**Hand-over note: servo set for packing-machine axes**

I visited a builder of packing and labelling machines. He needs a 750 W AC servo set, meaning a motor for one axis and the drive that feeds it. We would make 20,000 sets a year.

**Motor**
- It gives 2.39 N m at 3000 rpm all day and 7.2 N m at peak.
- A belt pulls 390 N across the middle of the shaft's projection while 150 N pushes the shaft inward. The bearings should last 20,000 h.
- Some axes hang. With the power off, 2.39 N m must stay where it is. The cabinet has 24 V.
- Stops repeat within 0.1 degree.
- His machines fix the interface: an 80 mm square face, a 70 mm h7 pilot 3 mm high, and four M6 screws on a 90 mm circle. The shaft is 19 h6 and projects 35 mm, with a 6 mm key and an M6 centre thread.
- There is room for 170 mm behind the mounting face and 60 mm above the axis, cables apart.
- It sits on a 250 x 250 x 6 mm aluminium plate in dry, dusty air of up to 40 °C.

**Drive**
- It runs on 220 V AC, on a cabinet panel with M5 screws, in 40 °C air, to IP20. Nothing in it may need regular cleaning or replacement.
- Its space is 75 mm wide, 230 mm high and 190 mm deep, power plugs and anything that opens included, leads apart.
- His command lead ends in a 44-way high-density D-sub. Drives are chained with RJ45 leads.
- Fitters read faults and change settings at the drive without a laptop, and a passing sleeve must not change them.
- With the power plugs out, no finger may reach a live part, and the plugs must not fit each other's places.

The whole set should weigh under 5 kg, because one fitter carries and mounts it. Aim for a works cost of EUR 130 a set.

The designer's answer:

## What the axis asks

2.39 N m at 314 rad/s is 750 W, so the shaft drives directly, without gears. The belt's 390 N acts 17.5 mm ahead of the mounting face. With bearing centres 10 and 91 mm behind that face, the front bearing carries 390 x 108.5 / 81 = 522 N and the rear one 132 N. The other hard cases are continuous heat in the motor, a hanging load without power, and a drive that cools itself without a fan.

## Main choices

| Question | Chosen | Rejected | Why |
|---|---|---|---|
| Stator | Ring of teeth, wound bobbins, closed yoke | One-piece core, needle-wound | At 40 % slot fill instead of 61 %, copper loss rises from 46 to about 70 W |
| Motor body | Extrusion | Die casting | 1.5° of draft over 80 mm takes 2.1 mm a side; the flats have 2.5 mm |
| Position sensor | Magnet and chip | Glass disc and optics | Dust does not blind it, and it costs less |
| Drive cooling | Fins on the left side | Fins at the back | 75 mm of width takes eight fins at 9 mm pitch, the side takes thirteen; 21.5 mm fins behind would also pass the 190 mm depth |
| Air | Natural draught | Fan | A fan wears and collects dust |

## Torque inside an 80 mm square

The stator has a 46 mm bore and a 49 mm stack. The rotor is 45 mm across, which leaves 0.5 mm of air. At peak, 7.2 N m / 0.0225 m = 320 N acts on 6,900 mm² of rotor surface, or 46 kPa; rated torque needs 15 kPa. Both are reasonable for neodymium magnets.

Ten poles at 3000 rpm give 250 Hz, so the core is 0.35 mm electrical steel, 140 sheets. Twelve 6 mm teeth hang together by 0.6 mm bridges at the bore. The bridges leak some flux, but the bore stays one true ring and bobbins slide on from outside. The yoke then closes the magnetic path. It is about 3 mm thick behind each tooth, half a tooth's width, because the flux divides there.

Each coil has 48 turns of 0.6 mm wire, designed for 0.75 N m/A. Rated current is 2.39 / 0.75 = 3.2 A. A turn is about 0.128 m long, so four coils in series have 1.5 ohm, and three phases lose 3 x 3.2² x 1.5 = 46 W cold. The winding makes 46 V per 1000 rpm, or 138 V at speed; the 311 V bus can give 220 V.

The rotor's two magnet rings are staggered by 3° against cogging. One lamination does this: half of the stack is turned over. Glass tape holds the magnets.

## Holding a steel stator in a hot aluminium body

The housing is shrunk on with 0.09 mm of interference. When 80 K warmer, aluminium outgrows steel by 75 x 11.5e-6 x 80 = 0.07 mm, so little grip is left. The winding is therefore potted in the housing. Peak torque is 192 N at the housing's bore, spread over about 2,900 mm² of epoxy, or 0.07 MPa. The epoxy also carries heat from the coil heads to the wall.

The housing's corner reliefs make room for the M6 mounting screws. They leave about 2 mm of wall.

## Shaft, brake and sensor in one line

A 6204 in front is held between a shoulder and a circlip and takes the thrust. A 6202 behind slides against a wave washer, so the shaft can grow. Inward thrust reaches the front inner ring only through its press fit. At 0.01 mm that gives 27 MPa, and 0.15 x 27 x π x 20 x 12 = 3.1 kN against 150 N. The loosest k5 fit, 0.002 mm, gives 0.6 kN at best; a push test must confirm it, or the seat becomes m5.

With thrust, the front bearing's equivalent load is about 600 N. For a 12.8 kN rating, (12,800 / 600)³ million turns is over 50,000 h. The rear bearing is loaded far less. Bending at the front bearing is 390 x 27.5 = 10.7 N m, or 14 MPa in a 20 mm shaft. Even tripled for notches, that is far below the 300 MPa and more this steel endures. The customer's 19 mm end sets the shaft's size, not its strength.

Behind the bracket sits a bought 24 V spring-applied brake of 3.2 N m, 1.3 times the hanging load. Then comes a brass hub with the sensor magnet, 2.5 mm from the encoder board. Plastic posts keep the brake's heat from that board.

## A drive cooled through its side

The heat sink is the drive's left wall. Power module and rectifier are screwed to it under the power board, and the control board stands 28 mm further right on spacers. Thirteen upright fins give about 0.09 m². For 20 + 6 W at an assumed 6 W/m²K, they run 48 K above the air. The braking resistor can add 40 W on average, which these fins cannot carry for long. The thermistor then trips the drive, and the resistor has its own thermal fuse. The buyer must still say how hard his axes brake; an outside resistor has to take the excess.

The module is rated 20 A. The motor takes 3.2 A. At peak torque it takes 7.2 / 0.75 = 9.6 A, or about 10.5 A with saturation (15 A at the crest), still to be tested. The fins are cut back at top and bottom so that the M5 heads and a driver reach the rear plate from the front.

## Settings and plugs at the front

Six digits and five keys sit in a panel 3 mm back, behind a smoked flip cover, which clicks shut and opens 117°. Header pins lie 3.5 mm deep in separate pockets. The two power plugs have five and six ways, and the coding ribs in their headers stand on opposite sides.

## Pieces and processes

| Pieces | Material | Process | What it asks |
|---|---|---|---|
| Front flange, rear bracket, heat sink | A380 | Die-cast, machined at fits | Draft, cored holes |
| Housing | 6063-T6 | Extruded, bored, tapped | One constant section |
| Shaft | 42CrMo4 | Turned, milled, ground | Reliefs at ground shoulders |
| Laminations | M270-35A | Stamped, bonded in the die | Flat outlines |
| Balancing rings | 5052-H32 | Stamped | Holes wider than the sheet |
| Magnet hub | C360 brass | Turned | One cross hole |
| Bobbins, rear cover, cable outlet | PA6-GF30 V0 | Moulded | Draft, even walls |
| Case, front | PC-ABS V0 | Moulded | Slides for vents, pins and latches |
| Flip cover; keys | PC; ABS | Moulded | Draft |
| Overlay, labels | PET | Die-cut | Rounded corners |
| Insulating sheet; gaskets | PC V0; EPDM foam | Die-cut | Flat shapes |
| Boards | FR4 | Etched, assembled | Power and control kept apart |

Bearings, brake, magnets, semiconductors, connectors, screws and the hot-surface sign are bought.

## Leads

Two 7 mm leads keep motor current away from encoder data. One carries three phases, earth and the brake pair; the other carries 5 V, ground and a data pair. Both end in plugs behind the motor; extension leads, not part of the set, run on to the drive. A rubber block moulded onto the power lead bears on two walls of its outlet, so a pull does not reach the solder.

## Assembly and service

1. Wind the bobbins, slide them on the teeth and add the yoke. Shrink on the housing, pot it and solder the coil board.
2. Fit power lead and outlet, then the rear bracket.
3. Press both bearings on the finished rotor by their inner rings, the front one with its flange. No pressing force then passes through balls.
4. Guide the rotor in from the front. Add brake, hub, encoder and rear cover.
5. Build the drive outward from the heat sink: resistor, power board, control board, case, front.

Four screws open the motor's rear for brake and encoder. The potted winding cannot be repaired.

## Check against the brief

| Target | Verdict |
|---|---|
| 2.39 N m at 3000 rpm, 7.2 peak | To be tested; 138 of 220 V are used at speed, but the winding's inductive drop must still be worked out, up to peak torque |
| Continuous duty at 40 °C | To be tested; estimates are 119 °C winding, 102 °C housing |
| 390 N and 150 N, 20,000 h | Fatigue life met by calculation, over 50,000 h; grease life in the hot motor to be worked out, and the grease chosen for it; the front bearing's grip on the shaft to be push-tested |
| Hanging load | Met by the brake's rating, 3.2 against 2.39 N m |
| Repeat within 0.1° | To be tested |
| Motor interface | Met for the 80 mm face, 69.98 x 3 mm pilot, 90 mm circle, key and M6 thread. Open for the shaft: 31 of its 35 mm, relief included, are 19 h6, ahead of its shoulder; the buyer must agree, or the shoulder moves back |
| 170 behind, 60 above | Met: 154 and 53.2 mm |
| Dry dust | To be tested; O-rings and gaskets at the joints, only a bearing shield at the shaft |
| 220 V supply | To be tested; the control supply first runs in the finished drive |
| Drive space 75 x 230 x 190 | Met: 67.5 wide; 180 high and 161 deep shut, about 207 and 171 with the cover open, 181 deep as it swings |
| M5 panel mounting, D-sub, RJ45 | Met: 5.5 mm holes, 44-way high-density socket, two jacks |
| No regular upkeep, 40 °C | No fan or filter; temperature to be tested, and the capacitors' life worked out from it |
| IP20, finger safety | To be tested with the probe |
| Plugs not interchangeable | Met: coding ribs 1.3 mm off centre, on opposite sides |
| Settings at the drive, guarded | Met with the cover shut, 0.9 mm off the keys; how easily a sleeve lifts it is to be tested |
| Under 5 kg | 4.2 kg estimated; to be weighed |
| EUR 130 | Not costed; served by castings, the extruded housing, the magnetic sensor and snap-fitted plastics |

The weak spots are heat and the bond. The housing is too hot to touch at full load, and the encoder's 105 °C connector has little margin. A nameplate alone would not warn a hand off 102 °C, so a yellow hot-surface sign sits beside it on the housing, and the manual must still tell the machine's builder to keep the motor out of reach. The heat test has to show whether the connector stays cool enough; if not, one rated higher replaces it. At the worst tolerance the hot stator is held by epoxy alone. Peak torque after heat cycles has to prove that bond, or a pin must lock the stack.

design.py (build123d, millimetres) builds the pieces and their assembly, and ends with product, the parts list, where each made piece names the folder of its shop programs. Its other words: bodies: what moves as one, the first standing still; joins: how the copies of a body hold; joints: a tree, each at 0 in the pose drawn; holds_by: the pair that keeps a setting, or hand, or load; stops: copies that meet at the end of a range; cables: drawn only; order: each copy with the way it comes from, and how far; show: about six seconds of the product at work; stands: false if it is held, hung or bolted down; mounted: what a wall, door or bench holds; carries: the load of its use; yearly: how many are made in a year; spec: the ratings, loads, sizes and flows of such a product; drives: what moves each axis; tools: tool points with their payload. Part 1 of 3:

FILE: design.py
"""750 W AC servo set: a permanent-magnet motor with an 80 mm flange, and the book-shaped drive that feeds it."""

import math

from build123d import *


# ---------------------------------------------------------------- threads and drafts
PITCH = {2.5: 0.45, 3: 0.5, 4: 0.7, 6: 1.0}
TAP_DRILL = {2.5: 2.05, 3: 2.5, 4: 3.3, 6: 5.0}
CLEAR = {2.5: 2.9, 3: 3.4, 4: 4.5}
DRILL_POINT = 118
CAST_OUT, CAST_IN = 1.5, 3  # die casting, degrees
MOULD_DRAFT, DEEP_DRAFT = 1, 0.6
STOCK = 0.5  # on cast faces that are machined
LEAD_IN = 0.5

# ---------------------------------------------------------------- motor
# Motor pieces: z runs back along the shaft from the mounting face, y is up.
FRAME, FRAME_R, FLANGE_T = 80, 5, 10
BOLT_CIRCLE, BOLT_HOLE, BOLT_CORE = 90, 6.6, 5.8  # IEC 60072 style flange, M6 screws
PILOT_D, PILOT_H = 69.98, 3  # 70 h7
RECESS_D, RECESS_IN, RECESS_H = 68, 50.5, 0.5
TIE_OUT, TIE_SIDE, TIE_LENGTH = 35.5, 21.5, 16
NOTCH_W, NOTCH_H = 9.4, 4.6
TIE_TAP, TIE_DRILL, TIE_CORE = 13, 16, 3.8
LOBE_POCKET, LOBE_POCKET_R = [(38, 8), (38, 24.5), (29.5, 24.5)], 1.2
FRONT_BEARING, FRONT_BEARING_Z = (20, 47, 14), 3  # 6204
CLIP_GROOVE_D, CLIP_GROOVE_W, CLIP_T = 49.5, 1.85, 1.75  # DIN 472, 47
FRONT_HUB_D, FRONT_HUB_END, FRONT_SHOULDER_D, FLANGE_FLOOR = 54, 18.5, 42.4, 1.5
RIBS, RIB_T = 8, 2.4
SPIGOT_L, SPIGOT_IN, SPIGOT_PLAY = 4.5, 67.5, 0.04
CORD, GROOVE_W, GROOVE_H, GROOVE_FROM = 1.5, 2.15, 1.15, 1  # O-rings

HOUSING_END, LOBE, LOBE_R, RELIEF_R = 90, 26, 3.5, 6.5
STATOR_BORE, FRONT_BORE = 75, 74
SHRINK = 0.09  # the housing goes over the stator at 150 C; the potting bonds the two, and holds the torque in a hot motor
LEAD_SLOT_Z, LEAD_SLOT, LINER_T, LINER_L, LINER_PLAY = 81, (15, 8.6), 0.6, 4.6, 0.3

BRACKET_END = 98
BRACKET_FLOOR, LAND_D, LAND_END = 95, 63.4, 101
REAR_BEARING, REAR_BEARING_Z, REAR_HUB_D = (15, 35, 11), 85.5, 42  # 6202
WAVE_GAP, WAVE_FREE, BRACKET_HOLE = 1.5, 3, 24
BRAKE_PILOT_D, BRAKE_PILOT_H = 30, 1.5
BRAKE_LEAD_R, BRAKE_LEAD_HOLE = 31.4, 4
EARTH_R, EARTH_ANGLE = 27.5, 30

SHAFT_D, SHAFT_OUT = 18.99, 35  # 19 h6
SHOULDER_PROUD = 1  # a hub seats on the shaft's shoulder this far ahead of the pilot
KEY_W, KEY_L, KEY_SEAT, KEY_ANGLE = 6, 25, 3.5, 171  # DIN 6885, 6 x 6 x 25
KEYWAY_W = KEY_W - 0.02  # N9
END_TAP, END_DRILL, END_CONE = 14, 18, 7  # DIN 332 D, M6
SEAT_FIT = 0.01  # k5 under the bearings
COLLAR_D, CORE_SEAT_D, NECK_D, BRAKE_SEAT_D, TAIL_D = 26, 22, 19, 13.98, 7.98
BRAKE_SEAT_END, SHAFT_END, BRAKE_FLAT, TAIL_FLAT = 113, 138, 6, 3.5
RELIEF_W, RELIEF_H = 1.5, 0.2  # grinding reliefs

SHEET, SHEETS, STACK_Z = 0.35, 140, 26  # electrical steel
STACK_L = SHEET * SHEETS
STACK_MID, STACK_END = STACK_Z + STACK_L / 2, STACK_Z + STACK_L
TEETH, POLES, STAGGER = 12, 10, 3
AIR_BORE, BRIDGE, BRIDGE_ANGLE, SHOE_BACK = 46, 0.6, 3, 24.6  # bridges tie the twelve teeth into one ring
TOOTH_W, TOOTH_END, YOKE_FLAT, BOND = 6, 34.5, 33.4, 0.06
BOBBIN_WALL, BOBBIN_PLAY, BOBBIN_HALF, COIL_INSET = 0.8, 0.1, 30.7, 0.2
STACK_PLAY = 0.6  # the stack may stand a sheet higher in its bobbins
WIRE_D, TURNS, TAIL_R, TAIL_SIDE = 0.6, 48, 29.2, 3  # warm, 0.75 N m an ampere and 46 V at 1000 rpm
RATED_AMPS = 3.2
COIL_BOARD_D, COIL_BOARD_BORE, BOARD_T = 71, 47, 1.6
TAIL_HOLE, PHASE_HOLE, PHASE_ANGLES = 1, 1.3, {"U": 0, "V": 300, "W": 180}
ROTOR_CORE_D, MAGNET_CROWN, MAGNET_EDGE, MAGNET_SPAN, WRAP_T = 38.6, 3, 1.8, 33, 0.2
MAGNET_RIB_W, MAGNET_RIB_H = 0.85, 0.6  # ribs of the rotor core between which the magnets lie

BALANCE_T, BALANCE_HOLE, BALANCE_HOLE_R = 1.9, 3.5, 16.5  # holes for balancing putty

BRAKE_D, BRAKE_L, BRAKE_SCREW_R, BRAKE_SCREW_L = 60, 30, 26.5, 35
BRAKE_END = LAND_END + BRAKE_L
POST_R, POST_L = 22, 14
HUB_D, HUB_Z, HUB_END, SET_SCREW_Z, HUB_HOLE = 16, 131.5, 142.5, 135, 4
SENSE_MAGNET = (6, 2.5)
ENCODER_D, ENCODER_Z, ENCODER_SOCKET_Y = 52, BRAKE_END + POST_L, 20

GASKET_T, GASKET_SET = 1.5, 1  # closed-cell foam, free and as the feet of cover and outlet let it be squeezed
COVER_Z = BRACKET_END + GASKET_SET
COVER_END, COVER_WALL, COVER_BORE, COVER_RIM_D, COVER_RIM_T, EAR_R = 154, 2, 64, 72, 3, 3.8
DUCT_W, DUCT_TOP = 19, 39.5
LEAD_D, GROMMET_R, GROMMET_LIP, GROMMET_LIP_T = 7, 4.4, 0.8, 1.2
OUTLET_Z, OUTLET_L, OUTLET_WALL = 55, 34, 2
OUTLET_SECTION = [(14.5, 0), (14.4, 3), (10.6, 5.6), (7.3, 12.2)]
OUTLET_ROOM = [(7.8, 0), (6, 10.4)]
OUTLET_RIB, ANCHOR_END, ANCHOR_PLAY, ANCHOR_SQUEEZE = (6.4, 7.8), 11.5, 0.2, 0.35  # the rib clamps the lead's anchor
OUTLET_POCKETS, OUTLET_POCKET_H = [(*across, *along) for across in ((-12.3, -9.3), (9.3, 12.3)) for along in ((8.5, 13), (21, 32))], 2.6  # they even out the wall of the shoulders
GROMMET_COLLAR = 2  # inside the rear cover
OUTLET_SCREW_X, OUTLET_SCREW_Y, OUTLET_SEAT, OUTLET_SPOT = 11.4, (4.5, 17), 1.6, 5.2
OUTLET_FOOT = 4.6
NAMEPLATE, NAMEPLATE_Z, LABEL_T = (48, 30), 36, 0.2
HOT_SIGN, HOT_SIGN_Z = 26, 75  # the housing is too hot to touch at full load

# ---------------------------------------------------------------- drive
# Pieces seen from the side: x runs back from the front face, y is up, z to the right of the middle.
# Pieces seen from the front: x to the right of the middle, y is up, z toward the user.
DRIVE_AT = (-67, 2)
WIDTH, HEIGHT, DEPTH = 52, 180, 146
FRONT_D, WALL, ROOF, EDGE_R = 22, 2, 2.4, 1.5
PANEL_Y, PANEL_W, PANEL_BACK, PANEL_BEVEL = 132, 48.6, 3, (3, 3.6)
CHEEK_D, CHEEK_FOOT, CHEEK_KNEE = 9, 3.5, (168.5, 171.5)
OVERLAY, OVERLAY_Y, OVERLAY_T = (47, 42), 154.7, 0.25
DISPLAY, DISPLAY_Y, DISPLAY_T = (30.4, 8.4), 163.8, 7.5
KEY_D, KEY_PROUD, KEY_TRAVEL, KEY_PLAY = 8, 0.6, 0.25, 0.25
KEYS = {"up": (-12.2, 152), "down": (0, 152), "shift": (12.2, 152), "mode": (-6, 141.4), "enter": (6, 141.4)}
PLUNGER_D, SWITCH_W, SWITCH_BODY, SWITCH_H = 3.5, 6, 3.6, 7
PANEL_BOARD, PANEL_BOARD_Y, PANEL_BOARD_BACK = (42, 40), 155.5, 10.8
PANEL_SCREWS, PANEL_BOSS_D, PANEL_PILOT = (35, 33), 5, 1.8
PANEL_SOCKET_Y = 171.5
HINGE_BACK, HINGE_Y, HINGE_PIN, HINGE_PLAY, LID_OPEN = 10, 175.5, 3, 0.2, 117
FRICTION_D, FRICTION_SPREAD = 8, 0.25  # a ring round each pin spreads the cover's cheeks
LID_T, LID_TOP, LID_EAR, LID_PLAY, LID_LEAN, LID_TAB = 1.5, 1.5, 4.2, 0.15, 0.15, (12, 3.2)
LID_FOOT_T = 1.1
DETENT_BACK, DETENT_Y, DETENT_HOLE = 5.5, 137.5, 1.5  # a nub on each side of the front clicks into a hole in the shut cover's cheek
DETENT_FOOT, DETENT_TIP, DETENT_H = 1.9, 0.7, 0.4

POLE_PITCH, PLUG_OUT, PLUG_X = 7.5, 15, (-25.4, -12.2)
MAINS_Y, MOTOR_Y, PLUG_WINDOW_X = 94.7, 44.8, (-23.6, -10.3)
MAINS_POLES, MOTOR_POLES = 5, 6
MAINS_CODE, MOTOR_CODE, CODE_RIB = 1.3, -1.3, 1  # where each pole's coding rib stands: a plug enters only its own header, one way up
CHARGE_AT, CHARGE_SLOT = (-17.4, 71.6), (9.8, 2.2)
PORT_WINDOW = (7.4, 21.2, 40.2, 128.4)
PORT_X, PORT_BACK, IO_Y, FEEDBACK_Y = 14.5, 2, 101.4, 57.5
BUS_Y, JACK = (30.3, 13.5), (13.2, 15)  # RJ45
EARTH_NOTCH, EARTH_SCREWS, EARTH_Y = (-9, 10.3), (-22.2, -13.2), 5.5
LUG_X, LUG_FROM, LUG_T = (-26, -9.4), 2.5, 6
LUG_ARM = 4.5

LATCH_X, LATCH_W, LATCH_L, LATCH_EYE = (-1, 16), 11, 10, (5.5, 4)
CATCH_X, CATCH_W, BARB, SINK_BARB = (40, 125.5), 8, 0.6, 0.8
STOP_RIBS, WALL_RIBS, WALL_RIB_H, WALL_RIB_T = (2, 10, 17, 19), (17, 19), 6, 1.2  # counted by the roof's vents
FIN_OPENINGS = [(26.5, 33), (47, 118.5), (132.5, 141)]  # top and bottom leave the fins' channels open
SIDE_VENTS, SIDE_VENT_PITCH, SIDE_VENT_FROM, SIDE_VENT_Y, VENT_W = 13, 4.7, 27, (136.5, 177), 1.6
ROOF_VENTS, ROOF_VENT_PITCH, ROOF_VENT_FROM, ROOF_VENT_Z, ROOF_VENT_L = 20, 5, 38, (-3, 14), 13
PANEL_STEP_X, PANEL_STEP = 86.5, 0.4
RATING_LABEL, RATING_LABEL_AT = (56, 86), (55, 88)
WARNING_LABEL, WARNING_LABEL_AT = (48, 62), (113, 78)

BASE_Z, BASE_T, BASE_GAP = -20, 3, 0.2
FINS, FIN_FROM, FIN_PITCH, FIN_TIP, FIN_TIP_T, FIN_DRAFT = 13, 24.5, 9, -41.5, 1.6, 2.1
FIN_Y, FIN_R, FIN_ROOT_R, FIN_STEP_Z = (15, 164), 3, 0.6, -31
EJECTOR_Y, EJECTOR_D = (30, 149), 3.8
PLATE_T, PLATE_RIGHT, PLATE_HOLES, PLATE_HOLE_Z, PLATE_HOLE_D = 4.6, 23.4, (8.5, 171.5), -36, 5.5  # M5 panel screws; the lower one's hole is open downward
BOSS_D, BOSS_TAP, BOSS_DRILL = 7, 5.5, 7.3
MODULE_AT, MODULE, MODULE_SCREWS, PAD_H = (FIN_FROM + 3 * FIN_PITCH, 45), (22, 44.4, 5.4), 39.3, 0.5  # SDIP-25L
MODULE_ROWS, MODULE_POWER_PINS = (-13.45, 11.75), (-20.6, -15.9, -11.2, -6.5, 0, 6.5, 11.2, 15.9, 20.6)
RECTIFIER_AT, RECTIFIER = (MODULE_AT[0], 153.5), (35, 25, 5.5)  # GUFP
RECTIFIER_ROW, RECTIFIER_PITCH = -16.5, 7.5
THERMISTOR_AT, GAP_PAD, GAP_PAD_SET = (98, 45), (6, 2), 1.5  # a soft pad joins a thermistor under the power board to the heat sink
RESISTOR_AT, RESISTOR, RESISTOR_SCREWS = (126.8, 75), (18, 100, 12), 92
RESISTOR_PAD = 2
POWER_Z, POWER_BOARD, BOARD_FRONT = -10.6, (24, 116, 13, 172), 4
SPACER_L, CONTROL_BOARD, CONTROL_ARM = 28, (70.5, 5.2, 152), (114, 56)
CONTROL_BEVEL = (14.5, 20.5)  # the control board keeps 7 from the live cans of the capacitors
CONTROL_Z = POWER_Z + BOARD_T + SPACER_L
SPACERS = [(28, 18), (28, 74), (28, 134), (109, 18), (66.5, 126.5)]
BOARD_SCREWS = [(109, 167), (28, 167)]
CAPACITOR, CAPACITORS = (35, 30), [(95, 119), (85.5, 153.4)]
STACKER_AT, RESISTOR_SOCKET_AT, RIBBON_SOCKET_AT = (109, 38), (110.5, 146), (45, 146)
FILM_T = 0.5

TIES = [(TIE_OUT, -TIE_SIDE), (TIE_SIDE, TIE_OUT), (-TIE_OUT, TIE_SIDE), (-TIE_SIDE, -TIE_OUT)]
COVER_SCREWS = [(-x, y) for x, y in TIES]
MODULE_HOLES = [(MODULE_AT[0], MODULE_AT[1] + s * MODULE_SCREWS / 2) for s in (-1, 1)]
POWER_SCREWS = [*MODULE_HOLES, RECTIFIER_AT]
RESISTOR_HOLES = [(RESISTOR_AT[0], RESISTOR_AT[1] + s * RESISTOR_SCREWS / 2) for s in (-1, 1)]
OUTLET_SCREWS = [(s * OUTLET_SCREW_X, y) for y in OUTLET_SCREW_Y for s in (-1, 1)]
ON_FLOOR = (Align.CENTER, Align.CENTER, Align.MIN)
FROM_TOP = (Align.CENTER, Align.CENTER, Align.MAX)


# ================================================================ shared sketches and cutters
def slope(degrees):
    return math.tan(math.radians(degrees))


def polar(r, degrees):
    return r * math.cos(math.radians(degrees)), r * math.sin(math.radians(degrees))


def turn(point, degrees):
    c, s = polar(1, degrees)
    return point[0] * c - point[1] * s, point[0] * s + point[1] * c


def ring_of(r, count, first=0):
    return [polar(r, first + 360 * k / count) for k in range(count)]


def outline(corners, plane=Plane.XY):
    """A closed sketch through corners (x, y) or (x, y, radius)."""
    with BuildSketch() as sketch:
        Polygon(*[c[:2] for c in corners], align=None)
        for radius in sorted({c[2] for c in corners if len(c) > 2 and c[2]}):
            rounded = [Vector(c[:2]) for c in corners if c[2:] == (radius,)]
            fillet([v for v in sketch.vertices() if any((Vector(v) - p).length < 1e-6 for p in rounded)], radius)
    face = sketch.face()
    return plane * (face if face.normal_at().Z > 0 else -face)


def both_sides(half):
    return [*half, *[(-x, *rest) for x, *rest in reversed(half)]]


def section(corners):
    """Half a section (radius, z) of a round piece."""
    return outline(corners, Plane.XZ)


def panel(x0, x1, y0, y1, z=0, r=0):
    return outline([(x0, y0, r), (x1, y0, r), (x1, y1, r), (x0, y1, r)], Plane.XY.offset(z))


def point_length(d):
    return d / 2 / slope(DRILL_POINT / 2)


def tapped_hole(size, thread, drilled):
    """A blind tapped hole from z = 0 down, ending in the drill's point."""
    r = TAP_DRILL[size] / 2
    with BuildPart() as hole:
        revolve(section([(0, 1), (size / 2, 1), (size / 2, -thread), (r, -thread), (r, -drilled), (0, -drilled - point_length(2 * r))]), Axis.Z)
    return hole.part


def u_shape(r, down, plane=Plane.XY):
    """A circle about the origin, drawn out to a flat foot below it."""
    with BuildSketch() as sketch:
        with BuildLine():
            Polyline((-r, 0), (-r, -down), (r, -down), (r, 0))
            ThreePointArc((r, 0), (0, r), (-r, 0))
        make_face()
    return plane * sketch.face()


def body_corners(inset=0):
    """The motor's square section with a relief along each corner for the mounting screws."""
    side, lobe = FRAME / 2 - inset, LOBE - inset
    return [(*turn((x, y), 90 * k), r) for k in range(4) for x, y, r in [(side, lobe, LOBE_R - inset), (lobe, lobe, RELIEF_R + inset), (lobe, side, LOBE_R - inset)]]


def spigot_steps(bore, face, way):
    """A spigot with its O-ring groove and lead-in, from the joint face to its end."""
    r, floor = (bore - SPIGOT_PLAY) / 2, bore / 2 - GROOVE_H
    steps = [(r, 0), (r, GROOVE_FROM), (floor, GROOVE_FROM), (floor, GROOVE_FROM + GROOVE_W), (r, GROOVE_FROM + GROOVE_W), (r, SPIGOT_L - LEAD_IN), (r - LEAD_IN, SPIGOT_L)]
    return [(x, face + way * z) for x, z in steps]


# ================================================================ motor: fixed pieces
def flange_casting():
    front, back, ring_end = -PILOT_H - STOCK, FLANGE_T + STOCK, FLANGE_T + SPIGOT_L + STOCK
    bore, shoulder = FRONT_BEARING[1] / 2 - 0.3, FRONT_BEARING_Z + FRONT_BEARING[2] - STOCK
    hub, ring, recess = FRONT_HUB_D / 2, SPIGOT_IN / 2, -PILOT_H + RECESS_H
    with BuildPart() as casting:
        half = FRAME / 2
        extrude(panel(-half, half, -half, half, back, FRAME_R), -(back + STOCK), taper=CAST_OUT)
        revolve(section([(0, front), (RECESS_IN / 2, front), (RECESS_IN / 2 + 0.3, recess), (RECESS_D / 2 - 0.3, recess), (RECESS_D / 2, front), (PILOT_D / 2 + 0.4, front),
                         (PILOT_D / 2 + 0.6, 0), (FRONT_BORE / 2 + 0.6, back - 1), (FRONT_BORE / 2 + 0.3, ring_end), (0, ring_end)]), Axis.Z)
        # Pocket between bearing hub and spigot
        deep = slope(CAST_IN) * (ring_end - FLANGE_FLOOR)
        revolve(section([(hub, FLANGE_FLOOR), (ring - deep, FLANGE_FLOOR, 1.5), (ring, ring_end), (hub, ring_end)]), Axis.Z, mode=Mode.SUBTRACT)
        foot = hub + slope(CAST_IN) * (FRONT_HUB_END - FLANGE_FLOOR)
        revolve(section([(0, 0), (foot + 1, 0), (foot + 1, FLANGE_FLOOR), (foot - 0.05, FLANGE_FLOOR + 1), (hub, FRONT_HUB_END), (0, FRONT_HUB_END)]), Axis.Z)
        for k in range(RIBS):
            root = RIB_T / 2 + slope(CAST_IN) * FLANGE_T
            extrude(outline([(-root, 0), (root, 0), (RIB_T / 2, FLANGE_T), (-RIB_T / 2, FLANGE_T)], Plane.YZ.offset(hub - 1).rotated((0, 0, 360 * k / RIBS))), ring - hub + 1.5)
        # Cored bearing bore
        revolve(section([(0, front), (bore, front), (bore - 0.75, shoulder), (FRONT_SHOULDER_D / 2, shoulder), (FRONT_SHOULDER_D / 2 + 0.2, FRONT_HUB_END), (0, FRONT_HUB_END)]), Axis.Z, mode=Mode.SUBTRACT)
        # Cored mounting holes, and notches for the heads of the tie screws
        with Locations((0, 0, -STOCK)), PolarLocations(BOLT_CIRCLE / 2, 4, 45):
            Cone(BOLT_CORE / 2, BOLT_CORE / 2 - 0.6, back + STOCK, align=ON_FLOOR, mode=Mode.SUBTRACT)
        for k, tie in enumerate(TIES):
            extrude(Pos(*tie, -STOCK) * Rot(0, 0, 90 * k + 90) * u_shape(NOTCH_W / 2, 8), NOTCH_H + STOCK, taper=CAST_IN, mode=Mode.SUBTRACT)
        # Cored tie holes, and pockets that even out the wall under the housing's lobes
        with Locations(*[(*tie, back) for tie in TIES]):
            Cone(TIE_CORE / 2 - 0.3, TIE_CORE / 2, back - NOTCH_H, align=FROM_TOP, mode=Mode.SUBTRACT)
        for k in range(4):
            extrude(outline([(*turn(c, 90 * k), LOBE_POCKET_R) for c in LOBE_POCKET], Plane.XY.offset(back)), FLANGE_FLOOR + 1 - back, taper=CAST_IN, mode=Mode.SUBTRACT)
    return casting.part


def make_front_flange():
    pilot, bore, far = PILOT_D / 2, FRONT_BEARING[1] / 2, FRAME
    groove, shoulder = FRONT_BEARING_Z - CLIP_GROOVE_W, FRONT_BEARING_Z + FRONT_BEARING[2]
    with BuildPart() as flange:
        add(flange_casting())
        # Mounting face, pilot, bearing seat and circlip groove
        revolve(section([(0, -5), (far, -5), (far, 0), (pilot, 0), (pilot, -PILOT_H + 0.3), (pilot - 0.3, -PILOT_H), (bore + 1, -PILOT_H), (bore, -PILOT_H + 1), (bore, groove),
                         (CLIP_GROOVE_D / 2, groove), (CLIP_GROOVE_D / 2, FRONT_BEARING_Z), (bore, FRONT_BEARING_Z), (bore, shoulder), (0, shoulder)]), Axis.Z, mode=Mode.SUBTRACT)
        # Joint face and spigot
        end = FLANGE_T + SPIGOT_L
        revolve(section([(far, FLANGE_T), *spigot_steps(FRONT_BORE, FLANGE_T, 1), (SPIGOT_IN / 2 - 1, end), (SPIGOT_IN / 2 - 1, end + 2), (far, end + 2)]), Axis.Z, mode=Mode.SUBTRACT)
        with PolarLocations(BOLT_CIRCLE / 2, 4, 45):
            Cylinder(BOLT_HOLE / 2, FLANGE_T, align=ON_FLOOR, mode=Mode.SUBTRACT)
            Cone(BOLT_HOLE / 2 + 0.3, BOLT_HOLE / 2, 0.3, align=ON_FLOOR, mode=Mode.SUBTRACT)
        with Locations(*TIES):
            Cylinder(CLEAR[4] / 2, FLANGE_T, align=ON_FLOOR, mode=Mode.SUBTRACT)
    return flange.part


def make_housing():
    front, rear = FRONT_BORE / 2, STATOR_BORE / 2
    with BuildPart() as housing:
        extrude(outline(body_corners(), Plane.XY.offset(FLANGE_T)), HOUSING_END - FLANGE_T)
        # The stator stops on the step of the bore
        revolve(section([(0, FLANGE_T), (front + 0.3, FLANGE_T), (front, FLANGE_T + 0.8), (front, STACK_Z), (rear, STACK_Z), (rear, HOUSING_END - 0.8), (rear + 0.3, HOUSING_END), (0, HOUSING_END)]), Axis.Z, mode=Mode.SUBTRACT)
        with Locations(*[Location((*tie, FLANGE_T), (180, 0, 0)) for tie in TIES], *[Location((*tie, HOUSING_END)) for tie in TIES]):
            add(tapped_hole(4, TIE_TAP, TIE_DRILL), mode=Mode.SUBTRACT)
        # Way for the leads, and tapped holes for the outlet
        with BuildSketch(Plane.XZ.offset(-FRAME / 2)):
            with Locations((0, LEAD_SLOT_Z)):
                SlotOverall(*LEAD_SLOT)
            with Locations(*[(x, OUTLET_Z + y) for x, y in OUTLET_SCREWS]):
                Circle(2.5 / 2)
        extrude(amount=8, mode=Mode.SUBTRACT)
    return housing.part


def bracket_casting():
    face, back, ring_end = HOUSING_END - STOCK, BRACKET_END + STOCK, HOUSING_END - SPIGOT_L - STOCK
    land, floor = LAND_END + STOCK, REAR_BEARING_Z + REAR_BEARING[2] + WAVE_GAP - STOCK
    hub, ring, bore = REAR_HUB_D / 2, SPIGOT_IN / 2 + 0.5, REAR_BEARING[1] / 2 - 0.3
    deep = slope(CAST_IN) * (BRACKET_FLOOR - ring_end)
    with BuildPart() as casting:
        loft([outline(body_corners(), Plane.XY.offset(face)), outline(body_corners(slope(CAST_OUT) * (back - face)), Plane.XY.offset(back))], ruled=True)
        # Spigot, brake seat, pocket and cored bearing bore
        revolve(section([(0, ring_end), (STATOR_BORE / 2 + 0.3, ring_end), (STATOR_BORE / 2 + 0.6, face + 1), (LAND_D / 2 + 0.6, back - 1), (LAND_D / 2 + 0.3, land), (BRAKE_PILOT_D / 2 + 0.5, land),
                         (BRAKE_PILOT_D / 2 + 0.3, LAND_END + BRAKE_PILOT_H + STOCK), (0, LAND_END + BRAKE_PILOT_H + STOCK)]), Axis.Z)
        revolve(section([(hub, ring_end), (ring, ring_end), (ring - deep, BRACKET_FLOOR, 1), (hub + deep, BRACKET_FLOOR, 1.5)]), Axis.Z, mode=Mode.SUBTRACT)
        revolve(section([(0, ring_end), (bore, ring_end), (bore - 0.6, floor), (BRACKET_HOLE / 2, floor), (BRACKET_HOLE / 2 + 0.4, land + 2), (0, land + 2)]), Axis.Z, mode=Mode.SUBTRACT)
    return casting.part


def make_rear_bracket():
    bore, far, end = REAR_BEARING[1] / 2 + 0.01, FRAME, HOUSING_END - SPIGOT_L
    floor, land, pilot, top = REAR_BEARING_Z + REAR_BEARING[2] + WAVE_GAP, LAND_D / 2, BRAKE_PILOT_D / 2 - 0.03, LAND_END + BRAKE_PILOT_H
    with BuildPart() as bracket:
        add(bracket_casting())
        # Joint face, spigot and sliding seat of the bearing
        revolve(section([(far, HOUSING_END), *spigot_steps(STATOR_BORE, HOUSING_END, -1), (bore + LEAD_IN, end), (bore, end + LEAD_IN), (bore, floor), (0, floor), (0, end - 2), (far, end - 2)]), Axis.Z, mode=Mode.SUBTRACT)
        # Gasket face, and pilots for cover and brake
        revolve(section([(far, BRACKET_END), (land, BRACKET_END), (land, LAND_END - LEAD_IN), (land - LEAD_IN, LAND_END), (pilot, LAND_END), (pilot, top - LEAD_IN), (pilot - LEAD_IN, top), (0, top), (0, top + 2), (far, top + 2)]), Axis.Z, mode=Mode.SUBTRACT)
        with BuildSketch(Plane.XY.offset(end)):
            with Locations(*TIES):
                Circle(CLEAR[4] / 2)
            with Locations(*COVER_SCREWS, *ring_of(BRAKE_SCREW_R, 3, 0), polar(EARTH_R, EARTH_ANGLE)):
                Circle(3 / 2)
            with Locations((0, BRAKE_LEAD_R)):
                Circle(BRAKE_LEAD_HOLE / 2)
        extrude(amount=top - end, mode=Mode.SUBTRACT)
    return bracket.part


def tooth_corners():
    half, root, angle = TOOTH_W / 2, AIR_BORE / 2 + BRIDGE, 180 / TEETH - BRIDGE_ANGLE
    tooth = [polar(root, -angle), (SHOE_BACK, -half), (TOOTH_END, -half), (TOOTH_END, half), (SHOE_BACK, half), polar(root, angle)]
    return [turn(p, 360 * (k + 0.5) / TEETH) for k in range(TEETH) for p in tooth]


def yoke_corners():
    half, end = (TOOTH_W + BOND) / 2, TOOTH_END + BOND / 2
    seat = [(YOKE_FLAT, -half), (end, -half), (end, half), (YOKE_FLAT, half), (YOKE_FLAT, YOKE_FLAT * slope(180 / TEETH))]
    return [turn(p, 360 * (k + 0.5) / TEETH) for k in range(TEETH) for p in seat]


def make_tooth_lamination():
    with BuildPart() as lamination:
        extrude(outline(tooth_corners()), SHEET)
        Hole(AIR_BORE / 2)
    return lamination.part


def make_yoke_lamination():
    with BuildPart() as lamination:
        Cylinder((STATOR_BORE + SHRINK) / 2, SHEET, align=ON_FLOOR)
        extrude(outline(yoke_corners()), SHEET, mode=Mode.SUBTRACT)
    return lamination.part


# Bobbin and coil: z runs out along the tooth, y along the shaft.
BOBBIN_FROM, BOBBIN_TO = SHOE_BACK + BOBBIN_PLAY, YOKE_FLAT - BOBBIN_PLAY
BOBBIN_BORE = (TOOTH_W / 2 + BOBBIN_PLAY, (STACK_L + STACK_PLAY) / 2 + BOBBIN_PLAY)
BOBBIN_CORE = [half + BOBBIN_WALL + 0.15 for half in BOBBIN_BORE]  # with what the draft takes


def slot_half(radius):
    """Half the room between two slot centres, less a gap between the phases."""
    return radius * slope(180 / TEETH) - 0.25


def centred(half_x, half_y, z, r=0):
    return panel(-half_x, half_x, -half_y, half_y, z, r)


def bobbin_flanges():
    return [centred(slot_half(z), BOBBIN_HALF, z, 2) for z in (BOBBIN_FROM, BOBBIN_TO - BOBBIN_WALL)]


def coil_sections(play):
    """The winding's outline at each flange, inside the flange's edge."""
    halves = [slot_half(z) - COIL_INSET for z in (BOBBIN_FROM, BOBBIN_TO - BOBBIN_WALL)]
    return [centred(half, BOBBIN_CORE[1] + half - BOBBIN_CORE[0], z, 4) for half, z in zip(halves, (BOBBIN_FROM + BOBBIN_WALL + play, BOBBIN_TO - BOBBIN_WALL - play))]


def coil_tails():
    with BuildPart() as tails:
        with BuildSketch(Plane.XZ.offset(-BOBBIN_CORE[1] - 1)):
            with Locations((-TAIL_SIDE, TAIL_R), (TAIL_SIDE, TAIL_R)):
                Circle(WIRE_D / 2)
        extrude(amount=-(BOBBIN_HALF + BOARD_T - BOBBIN_CORE[1] - 0.3))
    return tails.part


def make_bobbin():
    length = BOBBIN_TO - BOBBIN_FROM
    with BuildPart() as bobbin:
        extrude(centred(*BOBBIN_CORE, BOBBIN_FROM, 1), length)
        extrude(bobbin_flanges(), BOBBIN_WALL)
        extrude(centred(*[half + length * slope(DEEP_DRAFT) for half in BOBBIN_BORE], BOBBIN_FROM), length, taper=DEEP_DRAFT, mode=Mode.SUBTRACT)
    return bobbin.part


def make_coil():
    with BuildPart() as coil:
        loft(coil_sections(0.03), ruled=True)
        extrude(centred(*BOBBIN_CORE, BOBBIN_FROM, 1), BOBBIN_TO - BOBBIN_FROM, mode=Mode.SUBTRACT)
        add(coil_tails())
    return coil.part


POLE_Z = STACK_MID - STACK_PLAY / 2
POLE_SEATS = [Rot(0, 0, 360 * (k + 0.5) / TEETH) * Plane(origin=(0, 0, POLE_Z), x_dir=(0, 1, 0), z_dir=(1, 0, 0)).location for k in range(TEETH)]


def make_stator_resin():  # poured in the housing round a mandrel, it fills the slots, buries the coils' heads and bonds them to the bore
    with BuildPart() as pole:
        extrude(bobbin_flanges(), BOBBIN_WALL)
        loft(coil_sections(0), ruled=True)
        add(coil_tails())
    with BuildPart() as resin:
        front, rear = POLE_Z - BOBBIN_HALF, POLE_Z + BOBBIN_HALF
        revolve(section([(0, front), (FRONT_BORE / 2, front), (FRONT_BORE / 2, STACK_Z), (STATOR_BORE / 2, STACK_Z), (STATOR_BORE / 2, rear), (0, rear)]), Axis.Z)
        # A plug in the lead slot keeps the liner's place free
        with BuildSketch(Plane.XZ.offset(-FRAME / 2 - GASKET_SET)):
            with Locations((0, LEAD_SLOT_Z)):
                SlotOverall(*[size + 2 * LINER_PLAY for size in LEAD_SLOT])
        extrude(amount=LINER_L + LINER_PLAY, mode=Mode.SUBTRACT)
        with BuildSketch(Plane.XY.offset(STACK_Z)):
            Circle(FRAME / 2)
            add(outline(ring_of(YOKE_FLAT / polar(1, 180 / TEETH)[0], TEETH)), mode=Mode.SUBTRACT)
            add(outline(tooth_corners()))
        extrude(amount=STACK_L, mode=Mode.SUBTRACT)
        Hole(AIR_BORE / 2)
        with Locations(*POLE_SEATS):
            add(pole.part, mode=Mode.SUBTRACT)
    return resin.part


COIL_TAILS = [[turn((TAIL_R, s * TAIL_SIDE), 360 * (k + 0.5) / TEETH) for s in (-1, 1)] for k in range(TEETH)]


def make_coil_board():
    with BuildPart() as board:
        with BuildSketch():
            Circle(COIL_BOARD_D / 2)
            Circle(COIL_BOARD_BORE / 2, mode=Mode.SUBTRACT)
            with Locations(*[tail for pair in COIL_TAILS for tail in pair]):
                Circle(TAIL_HOLE / 2, mode=Mode.SUBTRACT)
            with Locations(*[polar(TAIL_R, angle) for angle in PHASE_ANGLES.values()]):
                Circle(PHASE_HOLE / 2, mode=Mode.SUBTRACT)
        extrude(amount=BOARD_T)
    return board.part


def make_encoder_board():
    with BuildPart() as board:
        Cylinder(ENCODER_D / 2, BOARD_T, align=ON_FLOOR)
        with PolarLocations(POST_R, 3, -90):
            Hole(3.2 / 2)
    return board.part


def cover_section(inset, z):
    """The round cover with the duct for the leads along its top."""
    with BuildSketch(Plane.XY.offset(z)) as sketch:
        Circle(COVER_BORE / 2 + COVER_WALL - inset)
        add(panel(inset - DUCT_W / 2, DUCT_W / 2 - inset, 0, DUCT_TOP - inset, r=3.6 - inset))
    return sketch.sketch.face()


def cover_rim(ears):
    with BuildSketch() as sketch:
        Circle(COVER_RIM_D / 2)
        add(panel(-DUCT_W / 2 - 2, DUCT_W / 2 + 2, 0, DUCT_TOP, r=2))
        for screw in ears:
            SlotCenterPoint((0, 0), screw, 2 * EAR_R)
    return sketch.sketch.face()


def make_rear_cover():
    length = COVER_END - COVER_Z
    lean = slope(MOULD_DRAFT)
    with BuildPart() as cover:
        loft([cover_section(0, 0), cover_section(length * lean, length)], ruled=True)
        chamfer(cover.faces().sort_by(Axis.Z)[-1].edges(), 0.8)
        extrude(cover_rim(COVER_SCREWS), COVER_RIM_T)
        loft([cover_section(COVER_WALL, 0), cover_section(COVER_WALL + (length - COVER_WALL) * lean, length - COVER_WALL)], ruled=True, mode=Mode.SUBTRACT)
        with Locations(*COVER_SCREWS):
            Cone(EAR_R - 0.3, EAR_R - 0.2, GASKET_SET, align=FROM_TOP)
            Hole(CLEAR[3] / 2)
        # Notch for the grommet of the encoder lead
        extrude(grommet_notch(Plane.XZ.offset(-DUCT_TOP - 1)), COVER_WALL + 2, mode=Mode.SUBTRACT)
    return cover.part


def grommet_notch(plane):
    """An arch that opens toward the joint face; its flanks have draft."""
    foot = GROMMET_R + GROMMET_R * slope(2 * MOULD_DRAFT)
    with BuildSketch() as sketch:
        with BuildLine():
            Polyline((-GROMMET_R, GROMMET_R), (-foot, 0), (-foot, -1), (foot, -1), (foot, 0), (GROMMET_R, GROMMET_R))
            ThreePointArc((GROMMET_R, GROMMET_R), (0, 2 * GROMMET_R), (-GROMMET_R, GROMMET_R))
        make_face()
    face = sketch.face()
    return plane * (face if face.normal_at().Z > 0 else -face)


def make_cover_gasket():
    with BuildPart() as gasket:
        with BuildSketch():
            add(cover_rim([]))
            Circle(COVER_BORE / 2, mode=Mode.SUBTRACT)
            with Locations((0, BRAKE_LEAD_R)):
                Circle(BRAKE_LEAD_HOLE / 2 + 0.5, mode=Mode.SUBTRACT)
        extrude(amount=GASKET_T)
    return gasket.part


# Outlet and its gasket: z is up from the housing, y runs back from the outlet's front.
def make_cable_outlet():
    half, high = OUTLET_SECTION[0][0], OUTLET_SECTION[-1][1]
    (foot, _), (crown, roof) = OUTLET_ROOM
    lean = roof * slope(MOULD_DRAFT)
    with BuildPart() as outlet:
        extrude(outline(both_sides(OUTLET_SECTION), Plane.XZ), -OUTLET_L)
        fillet(outlet.edges().filter_by(Axis.Y).group_by(Axis.Z)[-1], 1.5)
        extrude(panel(-half - 0.1, half + 0.1, 0, OUTLET_L, r=2), high, taper=MOULD_DRAFT, mode=Mode.INTERSECT)
        for y0, y1 in ((OUTLET_WALL, OUTLET_RIB[0]), (OUTLET_RIB[1], OUTLET_L - OUTLET_WALL)):
            loft([panel(-foot, foot, y0, y1, r=0.8), panel(-crown, crown, y0 + lean, y1 - lean, roof, 0.8)], ruled=True, mode=Mode.SUBTRACT)
        for pocket in OUTLET_POCKETS:
            extrude(panel(*pocket, r=0.8), OUTLET_POCKET_H, taper=MOULD_DRAFT, mode=Mode.SUBTRACT)
        with Locations(*OUTLET_SCREWS):
            Cone(OUTLET_FOOT / 2 - 0.05, OUTLET_FOOT / 2, GASKET_SET, align=FROM_TOP)
            Hole(CLEAR[2.5] / 2)
        for x, y in OUTLET_SCREWS:
            seat = Pos(x, y, OUTLET_SEAT) * Rot(0, 0, math.copysign(90, x)) * u_shape(OUTLET_SPOT / 2, OUTLET_SPOT)
            extrude(seat, high, dir=(0, 0, 1), taper=-MOULD_DRAFT, mode=Mode.SUBTRACT)
        extrude(grommet_notch(Plane.XZ.offset(1)), -OUTLET_RIB[1] - 1.5, mode=Mode.SUBTRACT)
    return outlet.part


def make_outlet_gasket():
    half = OUTLET_SECTION[0][0]
    with BuildPart() as gasket:
        with BuildSketch():
            add(panel(-half, half, -GROMMET_LIP_T, OUTLET_L, r=2))
            with Locations((0, LEAD_SLOT_Z - OUTLET_Z)):
                SlotOverall(*LEAD_SLOT, mode=Mode.SUBTRACT)
            for x, y in OUTLET_SCREWS:
                with Locations((math.copysign(half, x), y)):
                    SlotCenterToCenter(2 * (half - OUTLET_SCREW_X), OUTLET_FOOT, mode=Mode.SUBTRACT)
        extrude(amount=GASKET_T)
    return gasket.part


def label(size):
    with BuildPart() as sticker:
        extrude(centred(size[0] / 2, size[1] / 2, 0, 1.5), LABEL_T)
    return sticker.part


def make_nameplate():
    return label(NAMEPLATE)


# ================================================================ motor: turning pieces
# Steps of the shaft from the output end: diameter, where it ends, ground or not.
SHAFT_STEPS = [(SHAFT_D, -PILOT_H - SHOULDER_PROUD, True), (FRONT_BEARING[0] + SEAT_FIT, FRONT_BEARING_Z + FRONT_BEARING[2], True), (COLLAR_D, STACK_Z - BALANCE_T, False),
               (CORE_SEAT_D - BOND, STACK_END + BALANCE_T + 0.8, True), (NECK_D, REAR_BEARING_Z, False), (REAR_BEARING[0] + SEAT_FIT, REAR_BEARING_Z + REAR_BEARING[2] + 1, True),
               (BRAKE_SEAT_D, BRAKE_SEAT_END, True), (TAIL_D, SHAFT_END, True)]
CORE_KEY_W, CORE_KEY_H = 4, 1.2  # a tongue of each rotor lamination runs in a keyway
BRAKE_FLAT_Z, TAIL_FLAT_Z = LAND_END - 1, HUB_Z + 0.5
TAIL_CENTRE = 3


def shaft_profile():
    """Each step has a lead-in at its outer end; a ground one has a relief at its shoulder."""
    points, start = [], -SHAFT_OUT
    for d, end, ground in SHAFT_STEPS:
        r, rising = d / 2, end <= STACK_Z
        outer, inner, way = (start, end, 1) if rising else (end, start, -1)
        step = [(r - 0.4, outer), (r, outer + way * 0.4)]
        step += [(r, inner - way * RELIEF_W), (r - RELIEF_H, inner - way * RELIEF_W), (r - RELIEF_H, inner)] if ground else [(r, inner)]
        points, start = points + step[::way], end
    return points


def make_shaft():
    with BuildPart() as shaft:
        revolve(section([(0, -SHAFT_OUT), *shaft_profile(), (TAIL_CENTRE / 2, SHAFT_END), (0, SHAFT_END - TAIL_CENTRE / 2 / slope(30))]), Axis.Z)
        with Locations(Location((0, 0, -SHAFT_OUT), (180, 0, 0))):
            add(tapped_hole(6, END_TAP, END_DRILL), mode=Mode.SUBTRACT)
            Cone(0, END_CONE / 2, END_CONE / 2 / slope(30), align=FROM_TOP, mode=Mode.SUBTRACT)
        # Keyway, open at the end
        with BuildSketch(Plane.XZ.offset(KEY_SEAT - SHAFT_D / 2)):
            with Locations((0, -SHAFT_OUT)):
                SlotOverall(2 * KEY_L, KEYWAY_W, rotation=90)
        extrude(amount=-KEY_W, mode=Mode.SUBTRACT)
        # Keyway for the rotor core, and flats for the brake disc and the set screw
        with BuildSketch(Plane.XZ.offset(CORE_KEY_H + 0.2 - CORE_SEAT_D / 2)):
            with Locations((0, STACK_MID + CORE_KEY_W / 2)):
                SlotOverall(STACK_L + 3 * CORE_KEY_W, CORE_KEY_W + BOND, rotation=90)
        extrude(amount=-COLLAR_D, mode=Mode.SUBTRACT)
        extrude(panel(-10, 10, BRAKE_FLAT, 10, BRAKE_FLAT_Z), BRAKE_SEAT_END - BRAKE_FLAT_Z, mode=Mode.SUBTRACT)
        extrude(panel(-10, 10, TAIL_FLAT, 10, TAIL_FLAT_Z), SHAFT_END - TAIL_FLAT_Z, mode=Mode.SUBTRACT)
    return shaft.part


def make_rotor_lamination():  # its ribs stand half the stagger off its tongue, so that turning half of the stack over staggers the magnets
    with BuildPart() as lamination:
        with BuildSketch():
            Circle(ROTOR_CORE_D / 2)
            with PolarLocations(ROTOR_CORE_D / 2, POLES, 90 + STAGGER / 2 + 180 / POLES):
                Rectangle(2 * MAGNET_RIB_H, MAGNET_RIB_W)
            Circle(CORE_SEAT_D / 2, mode=Mode.SUBTRACT)
            add(panel(-CORE_KEY_W / 2, CORE_KEY_W / 2, CORE_SEAT_D / 2 - CORE_KEY_H, CORE_SEAT_D / 2 + 1))
        extrude(amount=SHEET)
    return lamination.part


def make_balancing_ring():
    with BuildPart() as ring:
        Cylinder(ROTOR_CORE_D / 2 + MAGNET_CROWN, BALANCE_T, align=ON_FLOOR)
        Hole(CORE_SEAT_D / 2)
        with PolarLocations(BALANCE_HOLE_R, POLES):
            Hole(BALANCE_HOLE / 2)
    return ring.part


def make_magnet():  # thick in the middle and thin at the edges
    seat, half = ROTOR_CORE_D / 2 + BOND / 2, MAGNET_SPAN / 2
    with BuildPart() as magnet:
        with BuildSketch():
            with BuildLine():
                ThreePointArc(polar(seat, -half), (seat, 0), polar(seat, half))
                ThreePointArc(polar(seat + MAGNET_EDGE, -half), (ROTOR_CORE_D / 2 + MAGNET_CROWN, 0), polar(seat + MAGNET_EDGE, half))
                for angle in (-half, half):
                    Line(polar(seat, angle), polar(seat + MAGNET_EDGE, angle))
            make_face()
        extrude(amount=STACK_L / 2, dir=(0, 0, 1))
    return magnet.part


def make_magnet_wrap():
    with BuildPart() as wrap:
        Cylinder(ROTOR_CORE_D / 2 + MAGNET_CROWN + WRAP_T, STACK_L, align=ON_FLOOR)
        Hole(ROTOR_CORE_D / 2 + MAGNET_CROWN)
    return wrap.part


HUB_BORE, HUB_POCKET = round(TAIL_D), SENSE_MAGNET[0] + 0.1


def make_magnet_hub():
    r, bore, pocket, floor = HUB_D / 2, HUB_BORE / 2, HUB_POCKET / 2, HUB_END - SENSE_MAGNET[1]
    with BuildPart() as hub:
        revolve(section([(bore + 0.3, HUB_Z), (r - 0.4, HUB_Z), (r, HUB_Z + 0.4), (r, HUB_END - 0.4), (r - 0.4, HUB_END), (pocket + 0.3, HUB_END), (pocket, HUB_END - 0.3), (pocket, floor),
                         (HUB_HOLE / 2, floor), (HUB_HOLE / 2, SHAFT_END), (bore, SHAFT_END), (bore, HUB_Z + 0.3)]), Axis.Z)
        with Locations(Location((0, 0, SET_SCREW_Z), (-90, 0, 0))):
            Cylinder(3 / 2, HUB_D, align=ON_FLOOR, mode=Mode.SUBTRACT)
    return hub.part


# ================================================================ drive: heat sink and case
BASE_TOP = BASE_Z + BASE_T
BASE_Y = (ROOF + BASE_GAP, HEIGHT - ROOF - BASE_GAP)
MODULE_Z, RESISTOR_Z = BASE_TOP + PAD_H, BASE_TOP + RESISTOR_PAD
MODULE_TAP, MODULE_DRILL = 6, 7.8
SEATS = {"power module": (MODULE_AT, MODULE, MODULE_Z), "rectifier": (RECTIFIER_AT, RECTIFIER, MODULE_Z), "braking resistor": (RESISTOR_AT, RESISTOR, RESISTOR_Z)}


def fin_corners():
    """A fin, seen from the front (z, y): full height at the root, stepped in toward the tip."""
    low, high = BASE_Y
    step, tip = (BASE_Z - FIN_STEP_Z) * slope(CAST_IN), (FIN_STEP_Z - FIN_TIP) * slope(CAST_IN)
    return [(BASE_Z, low), (BASE_Z, high), (FIN_STEP_Z, high - step, 2), (FIN_STEP_Z, FIN_Y[1] + tip, FIN_R), (FIN_TIP, FIN_Y[1], FIN_R),
            (FIN_TIP, FIN_Y[0], FIN_R), (FIN_STEP_Z, FIN_Y[0] - tip, FIN_R), (FIN_STEP_Z, low + step, 2)]


def fin():
    high = BASE_Z - FIN_TIP
    root = FIN_TIP_T / 2 + high * slope(FIN_DRAFT)
    with BuildPart() as blade:
        half = [(FIN_TIP_T / 2, FIN_TIP), (root, BASE_Z, FIN_ROOT_R), (root + 1, BASE_Z), (root + 1, BASE_Z + 1)]
        extrude(outline(both_sides(half), Plane.XZ), -HEIGHT)
        extrude(outline(fin_corners(), Plane.ZY), 5, both=True, mode=Mode.INTERSECT)
        # Round ribs on which the ejector pins push
        with Locations(*[(0, y, BASE_Z) for y in EJECTOR_Y]):
            Cone(EJECTOR_D / 2 - 0.45, EJECTOR_D / 2 + 0.35, high + 0.4, align=FROM_TOP)
    return blade.part

def heat_sink_casting():
    low, high = BASE_Y
    inner = DEPTH - PLATE_T
    with BuildPart() as casting:
        extrude(panel(FRONT_D + BASE_GAP, inner + 1, low, high, BASE_Z), BASE_T, taper=CAST_IN)
        with Locations(*[(FIN_FROM + k * FIN_PITCH, 0) for k in range(FINS)]):
            add(fin())
        # Rear plate, to both sides of the parting
        for end in (PLATE_RIGHT, FIN_TIP):
            extrude(panel(inner, DEPTH + 1.5, low, high, BASE_Z), end - BASE_Z, taper=CAST_OUT)
        # Earth lug on its arm
        for end in LUG_X:
            extrude(panel(LUG_FROM - 0.7, LUG_FROM + LUG_T, 0.5, EARTH_NOTCH[1] - 0.3, BASE_Z, 0.8), end - BASE_Z, taper=CAST_OUT)
        extrude(panel(LUG_FROM + 2, FRONT_D + 2, low, EARTH_NOTCH[1] - 0.6, BASE_Z), LUG_ARM, taper=CAST_IN)
        # Bosses for the boards and the thermistor, and pads for power module, rectifier and resistor
        with Locations(*[(*at, BASE_TOP) for at in SPACERS + BOARD_SCREWS]):
            Cone(BOSS_D / 2 + 0.35, BOSS_D / 2, POWER_Z + STOCK - BASE_TOP, align=ON_FLOOR)
        with Locations((*THERMISTOR_AT, BASE_TOP)):
            Cone(BOSS_D / 2 + 0.3, BOSS_D / 2, POWER_Z - GAP_PAD_SET - BASE_TOP, align=ON_FLOOR)
        with Locations(*[(*at, BASE_Z) for at in POWER_SCREWS]):
            Cone(2.9, 3.3, 7, align=FROM_TOP)
        for at, size, top in SEATS.values():
            extrude(Pos(*at) * centred(size[0] / 2 + 0.5, size[1] / 2 + 1.5, BASE_TOP, 2), top + STOCK - BASE_TOP, taper=2 * CAST_IN)
        # Barbs for the case
        for x in CATCH_X:
            for edge, way in ((low, -1), (high, 1)):
                loft([panel(x - CATCH_W / 2, x + CATCH_W / 2, edge - way, edge + way * (BASE_GAP + SINK_BARB), BASE_Z), panel(x - CATCH_W / 2 + 0.2, x + CATCH_W / 2 - 0.2, edge - way, edge - way * 0.2, BASE_TOP)], ruled=True)
    return casting.part


def make_heat_sink():
    with BuildPart() as sink:
        add(heat_sink_casting())
        # Milled: the back, the earth lug, and bosses and pads
        extrude(panel(DEPTH, DEPTH + 5, -1, HEIGHT), WIDTH, both=True, mode=Mode.SUBTRACT)
        extrude(panel(0, LUG_FROM, -1, HEIGHT), WIDTH, both=True, mode=Mode.SUBTRACT)
        extrude(panel(FRONT_D, POWER_BOARD[1], 0, HEIGHT, POWER_Z), 2, mode=Mode.SUBTRACT)
        for at, size, top in SEATS.values():
            extrude(Pos(*at) * centred(size[0] / 2 + 1, size[1] / 2 + 2, top), 2, mode=Mode.SUBTRACT)
        with Locations(*[(*at, POWER_Z) for at in SPACERS + BOARD_SCREWS]):
            add(tapped_hole(3, BOSS_TAP, BOSS_DRILL), mode=Mode.SUBTRACT)
        with Locations(*[(*at, MODULE_Z) for at in POWER_SCREWS]):
            add(tapped_hole(3, MODULE_TAP, MODULE_DRILL), mode=Mode.SUBTRACT)
        with Locations(*[(*at, RESISTOR_Z) for at in RESISTOR_HOLES]):
            Cylinder(3 / 2, RESISTOR_Z - BASE_Z, align=FROM_TOP, mode=Mode.SUBTRACT)
        with BuildSketch(Plane.YZ.offset(LUG_FROM)):
            with Locations(*[(EARTH_Y, z) for z in EARTH_SCREWS]):
                Circle(4 / 2)
        extrude(amount=LUG_T + 1, mode=Mode.SUBTRACT)
        with BuildSketch(Plane.YZ.offset(DEPTH)):
            with Locations(*[(y, PLATE_HOLE_Z) for y in PLATE_HOLES]):
                Circle(PLATE_HOLE_D / 2)
            add(panel(0, PLATE_HOLES[0], PLATE_HOLE_Z - PLATE_HOLE_D / 2, PLATE_HOLE_Z + PLATE_HOLE_D / 2))
        extrude(amount=-PLATE_T - 0.5, mode=Mode.SUBTRACT)
    return sink.part


CASE_END = DEPTH - 0.5
CASE_LEAN = WIDTH * slope(DEEP_DRAFT)
LATCH_T, LATCH_END, LATCH_PLAY = 1.3, 2.5, 0.2
LATCH_ROOT, LATCH_TIP = LATCH_T - 0.05, LATCH_T - 0.15


def roofs(*corners):
    """Corners (a, y) near the bottom wall, and their twins near the top wall."""
    return [list(corners), [(c[0], HEIGHT - c[1], *c[2:]) for c in corners]]


def make_case():
    half, inner = WIDTH / 2, WIDTH / 2 - WALL
    with BuildPart() as case:
        # A channel: right side, top and bottom; the heat sink closes the left and the back
        extrude(outline([(-half, 0), (half, 0, EDGE_R), (half, HEIGHT, EDGE_R), (-half, HEIGHT), (-half, HEIGHT - ROOF + 0.1), (inner, HEIGHT - ROOF + 0.1 - CASE_LEAN, 0.8),
                         (inner, ROOF - 0.1 + CASE_LEAN, 0.8), (-half, ROOF - 0.1)], Plane.ZY.offset(-FRONT_D)), FRONT_D - CASE_END)
        # Ribs that stop on the heat sink; two run on across the side and hold top and bottom on the rear barbs
        for k in STOP_RIBS:
            x = ROOF_VENT_FROM + (k - 0.5) * ROOF_VENT_PITCH
            if k in WALL_RIBS:
                extrude(panel(x - WALL_RIB_T / 2, x + WALL_RIB_T / 2, 1.5, HEIGHT - 1.5, inner), -WALL_RIB_H, taper=MOULD_DRAFT)
            for (_, y0), (_, y1) in roofs((x, 1.5), (x, ROOF + 1.8)):
                low, high = sorted((y0, y1))
                loft([panel(x - 0.5, x + 0.5, low, high, BASE_TOP + 0.1), panel(x - 0.95, x + 0.95, low - 0.45, high + 0.45, inner)], ruled=True)
        extrude(Plane.XZ * panel(0, DEPTH, -WIDTH, WIDTH), -HEIGHT, mode=Mode.INTERSECT)
        # Vents, and shallow fields for the labels
        with BuildSketch(Plane.XY.offset(half)):
            with Locations(*[(SIDE_VENT_FROM + k * SIDE_VENT_PITCH, sum(SIDE_VENT_Y) / 2 - 0.4) for k in range(SIDE_VENTS)]):
                SlotOverall(SIDE_VENT_Y[1] - SIDE_VENT_Y[0] - 0.8, VENT_W, rotation=90)
        extrude(amount=-WALL, mode=Mode.SUBTRACT)
        extrude(panel(PANEL_STEP_X, CASE_END - 3, 3.5, HEIGHT - 3.5, half, 1), -PANEL_STEP, mode=Mode.SUBTRACT)
        extrude(Pos(*RATING_LABEL_AT) * centred(RATING_LABEL[0] / 2 + 1, RATING_LABEL[1] / 2 + 2, half, 1), -PANEL_STEP, mode=Mode.SUBTRACT)
        for plane, way in ((Plane.XZ, -1), (Plane.XZ.offset(-HEIGHT), 1)):
            # Vents in top and bottom, openings over the fins, and windows for the barbs of the heat sink
            with BuildSketch(plane) as openings:
                with Locations(*[(ROOF_VENT_FROM + k * ROOF_VENT_PITCH, z) for k in range(ROOF_VENTS) for z in ROOF_VENT_Z]):
                    SlotOverall(ROOF_VENT_L, VENT_W + 0.4, rotation=90)
                with Locations(*[(x, BASE_Z + BASE_T / 2 + 0.2) for x in CATCH_X]):
                    Rectangle(CATCH_W + 0.4, BASE_T + 0.6)
                for x0, x1 in FIN_OPENINGS:
                    add(panel(x0, x1, -half - 2, BASE_Z, r=1))
            extrude(openings.sketch, way * (ROOF + CASE_LEAN), mode=Mode.SUBTRACT)
            # Beds with barbs for the latches of the front
            for z in LATCH_X:
                extrude(plane * panel(FRONT_D, FRONT_D + LATCH_L + 0.5, z - LATCH_W / 2 - 0.2, z + LATCH_W / 2 + 0.2), way * LATCH_T, mode=Mode.SUBTRACT)
        catch = FRONT_D + LATCH_L - LATCH_END - LATCH_PLAY
        for z in LATCH_X:
            for barb in roofs((catch - LATCH_EYE[1] + 0.6, LATCH_T), (catch - 0.6, LATCH_T - BARB), (catch, LATCH_T - BARB), (catch, LATCH_T)):
                extrude(outline(barb, Plane.XY.offset(z)), LATCH_EYE[0] / 2 - 0.3, both=True)
    return case.part


# ================================================================ drive: front, keys and flip cover
LID_REACH = math.hypot(HINGE_BACK, LID_TOP)
LID_FLANK = math.degrees(math.atan2(LID_TOP, HINGE_BACK) + math.acos(LID_EAR / LID_REACH))  # where the ear's top edge faces, from straight ahead
STOP_TILT = LID_FLANK + LID_OPEN - 180
STOP_HIGH = HEIGHT - HINGE_Y
STOP_BACK = HINGE_BACK + (LID_EAR + STOP_HIGH * polar(1, STOP_TILT)[1]) / polar(1, STOP_TILT)[0]
PANEL_BOSSES = [(sx * PANEL_SCREWS[0] / 2, PANEL_BOARD_Y + sy * PANEL_SCREWS[1] / 2) for sx in (-1, 1) for sy in (-1, 1)]


def header_length(poles):
    return poles * POLE_PITCH + 1.5


def front_room():
    """The hollow of the front."""
    half, (notch_x, notch_y) = WIDTH / 2 - WALL, EARTH_NOTCH
    low, high, narrow = ROOF - 0.1, HEIGHT - ROOF + 0.1, PANEL_W / 2 - WALL
    step, nx, ny = PANEL_Y - WALL, notch_x + WALL, notch_y + WALL
    with BuildPart() as room:
        extrude(outline([(nx, low), (half, low), (half, step), (-half, step), (-half, ny), (nx, ny)], Plane.XY.offset(-FRONT_D)), FRONT_D - WALL, taper=DEEP_DRAFT)
        extrude(panel(-narrow, narrow, step - 5, high, -FRONT_D), FRONT_D - PANEL_BACK - WALL, taper=DEEP_DRAFT)
    return room.part
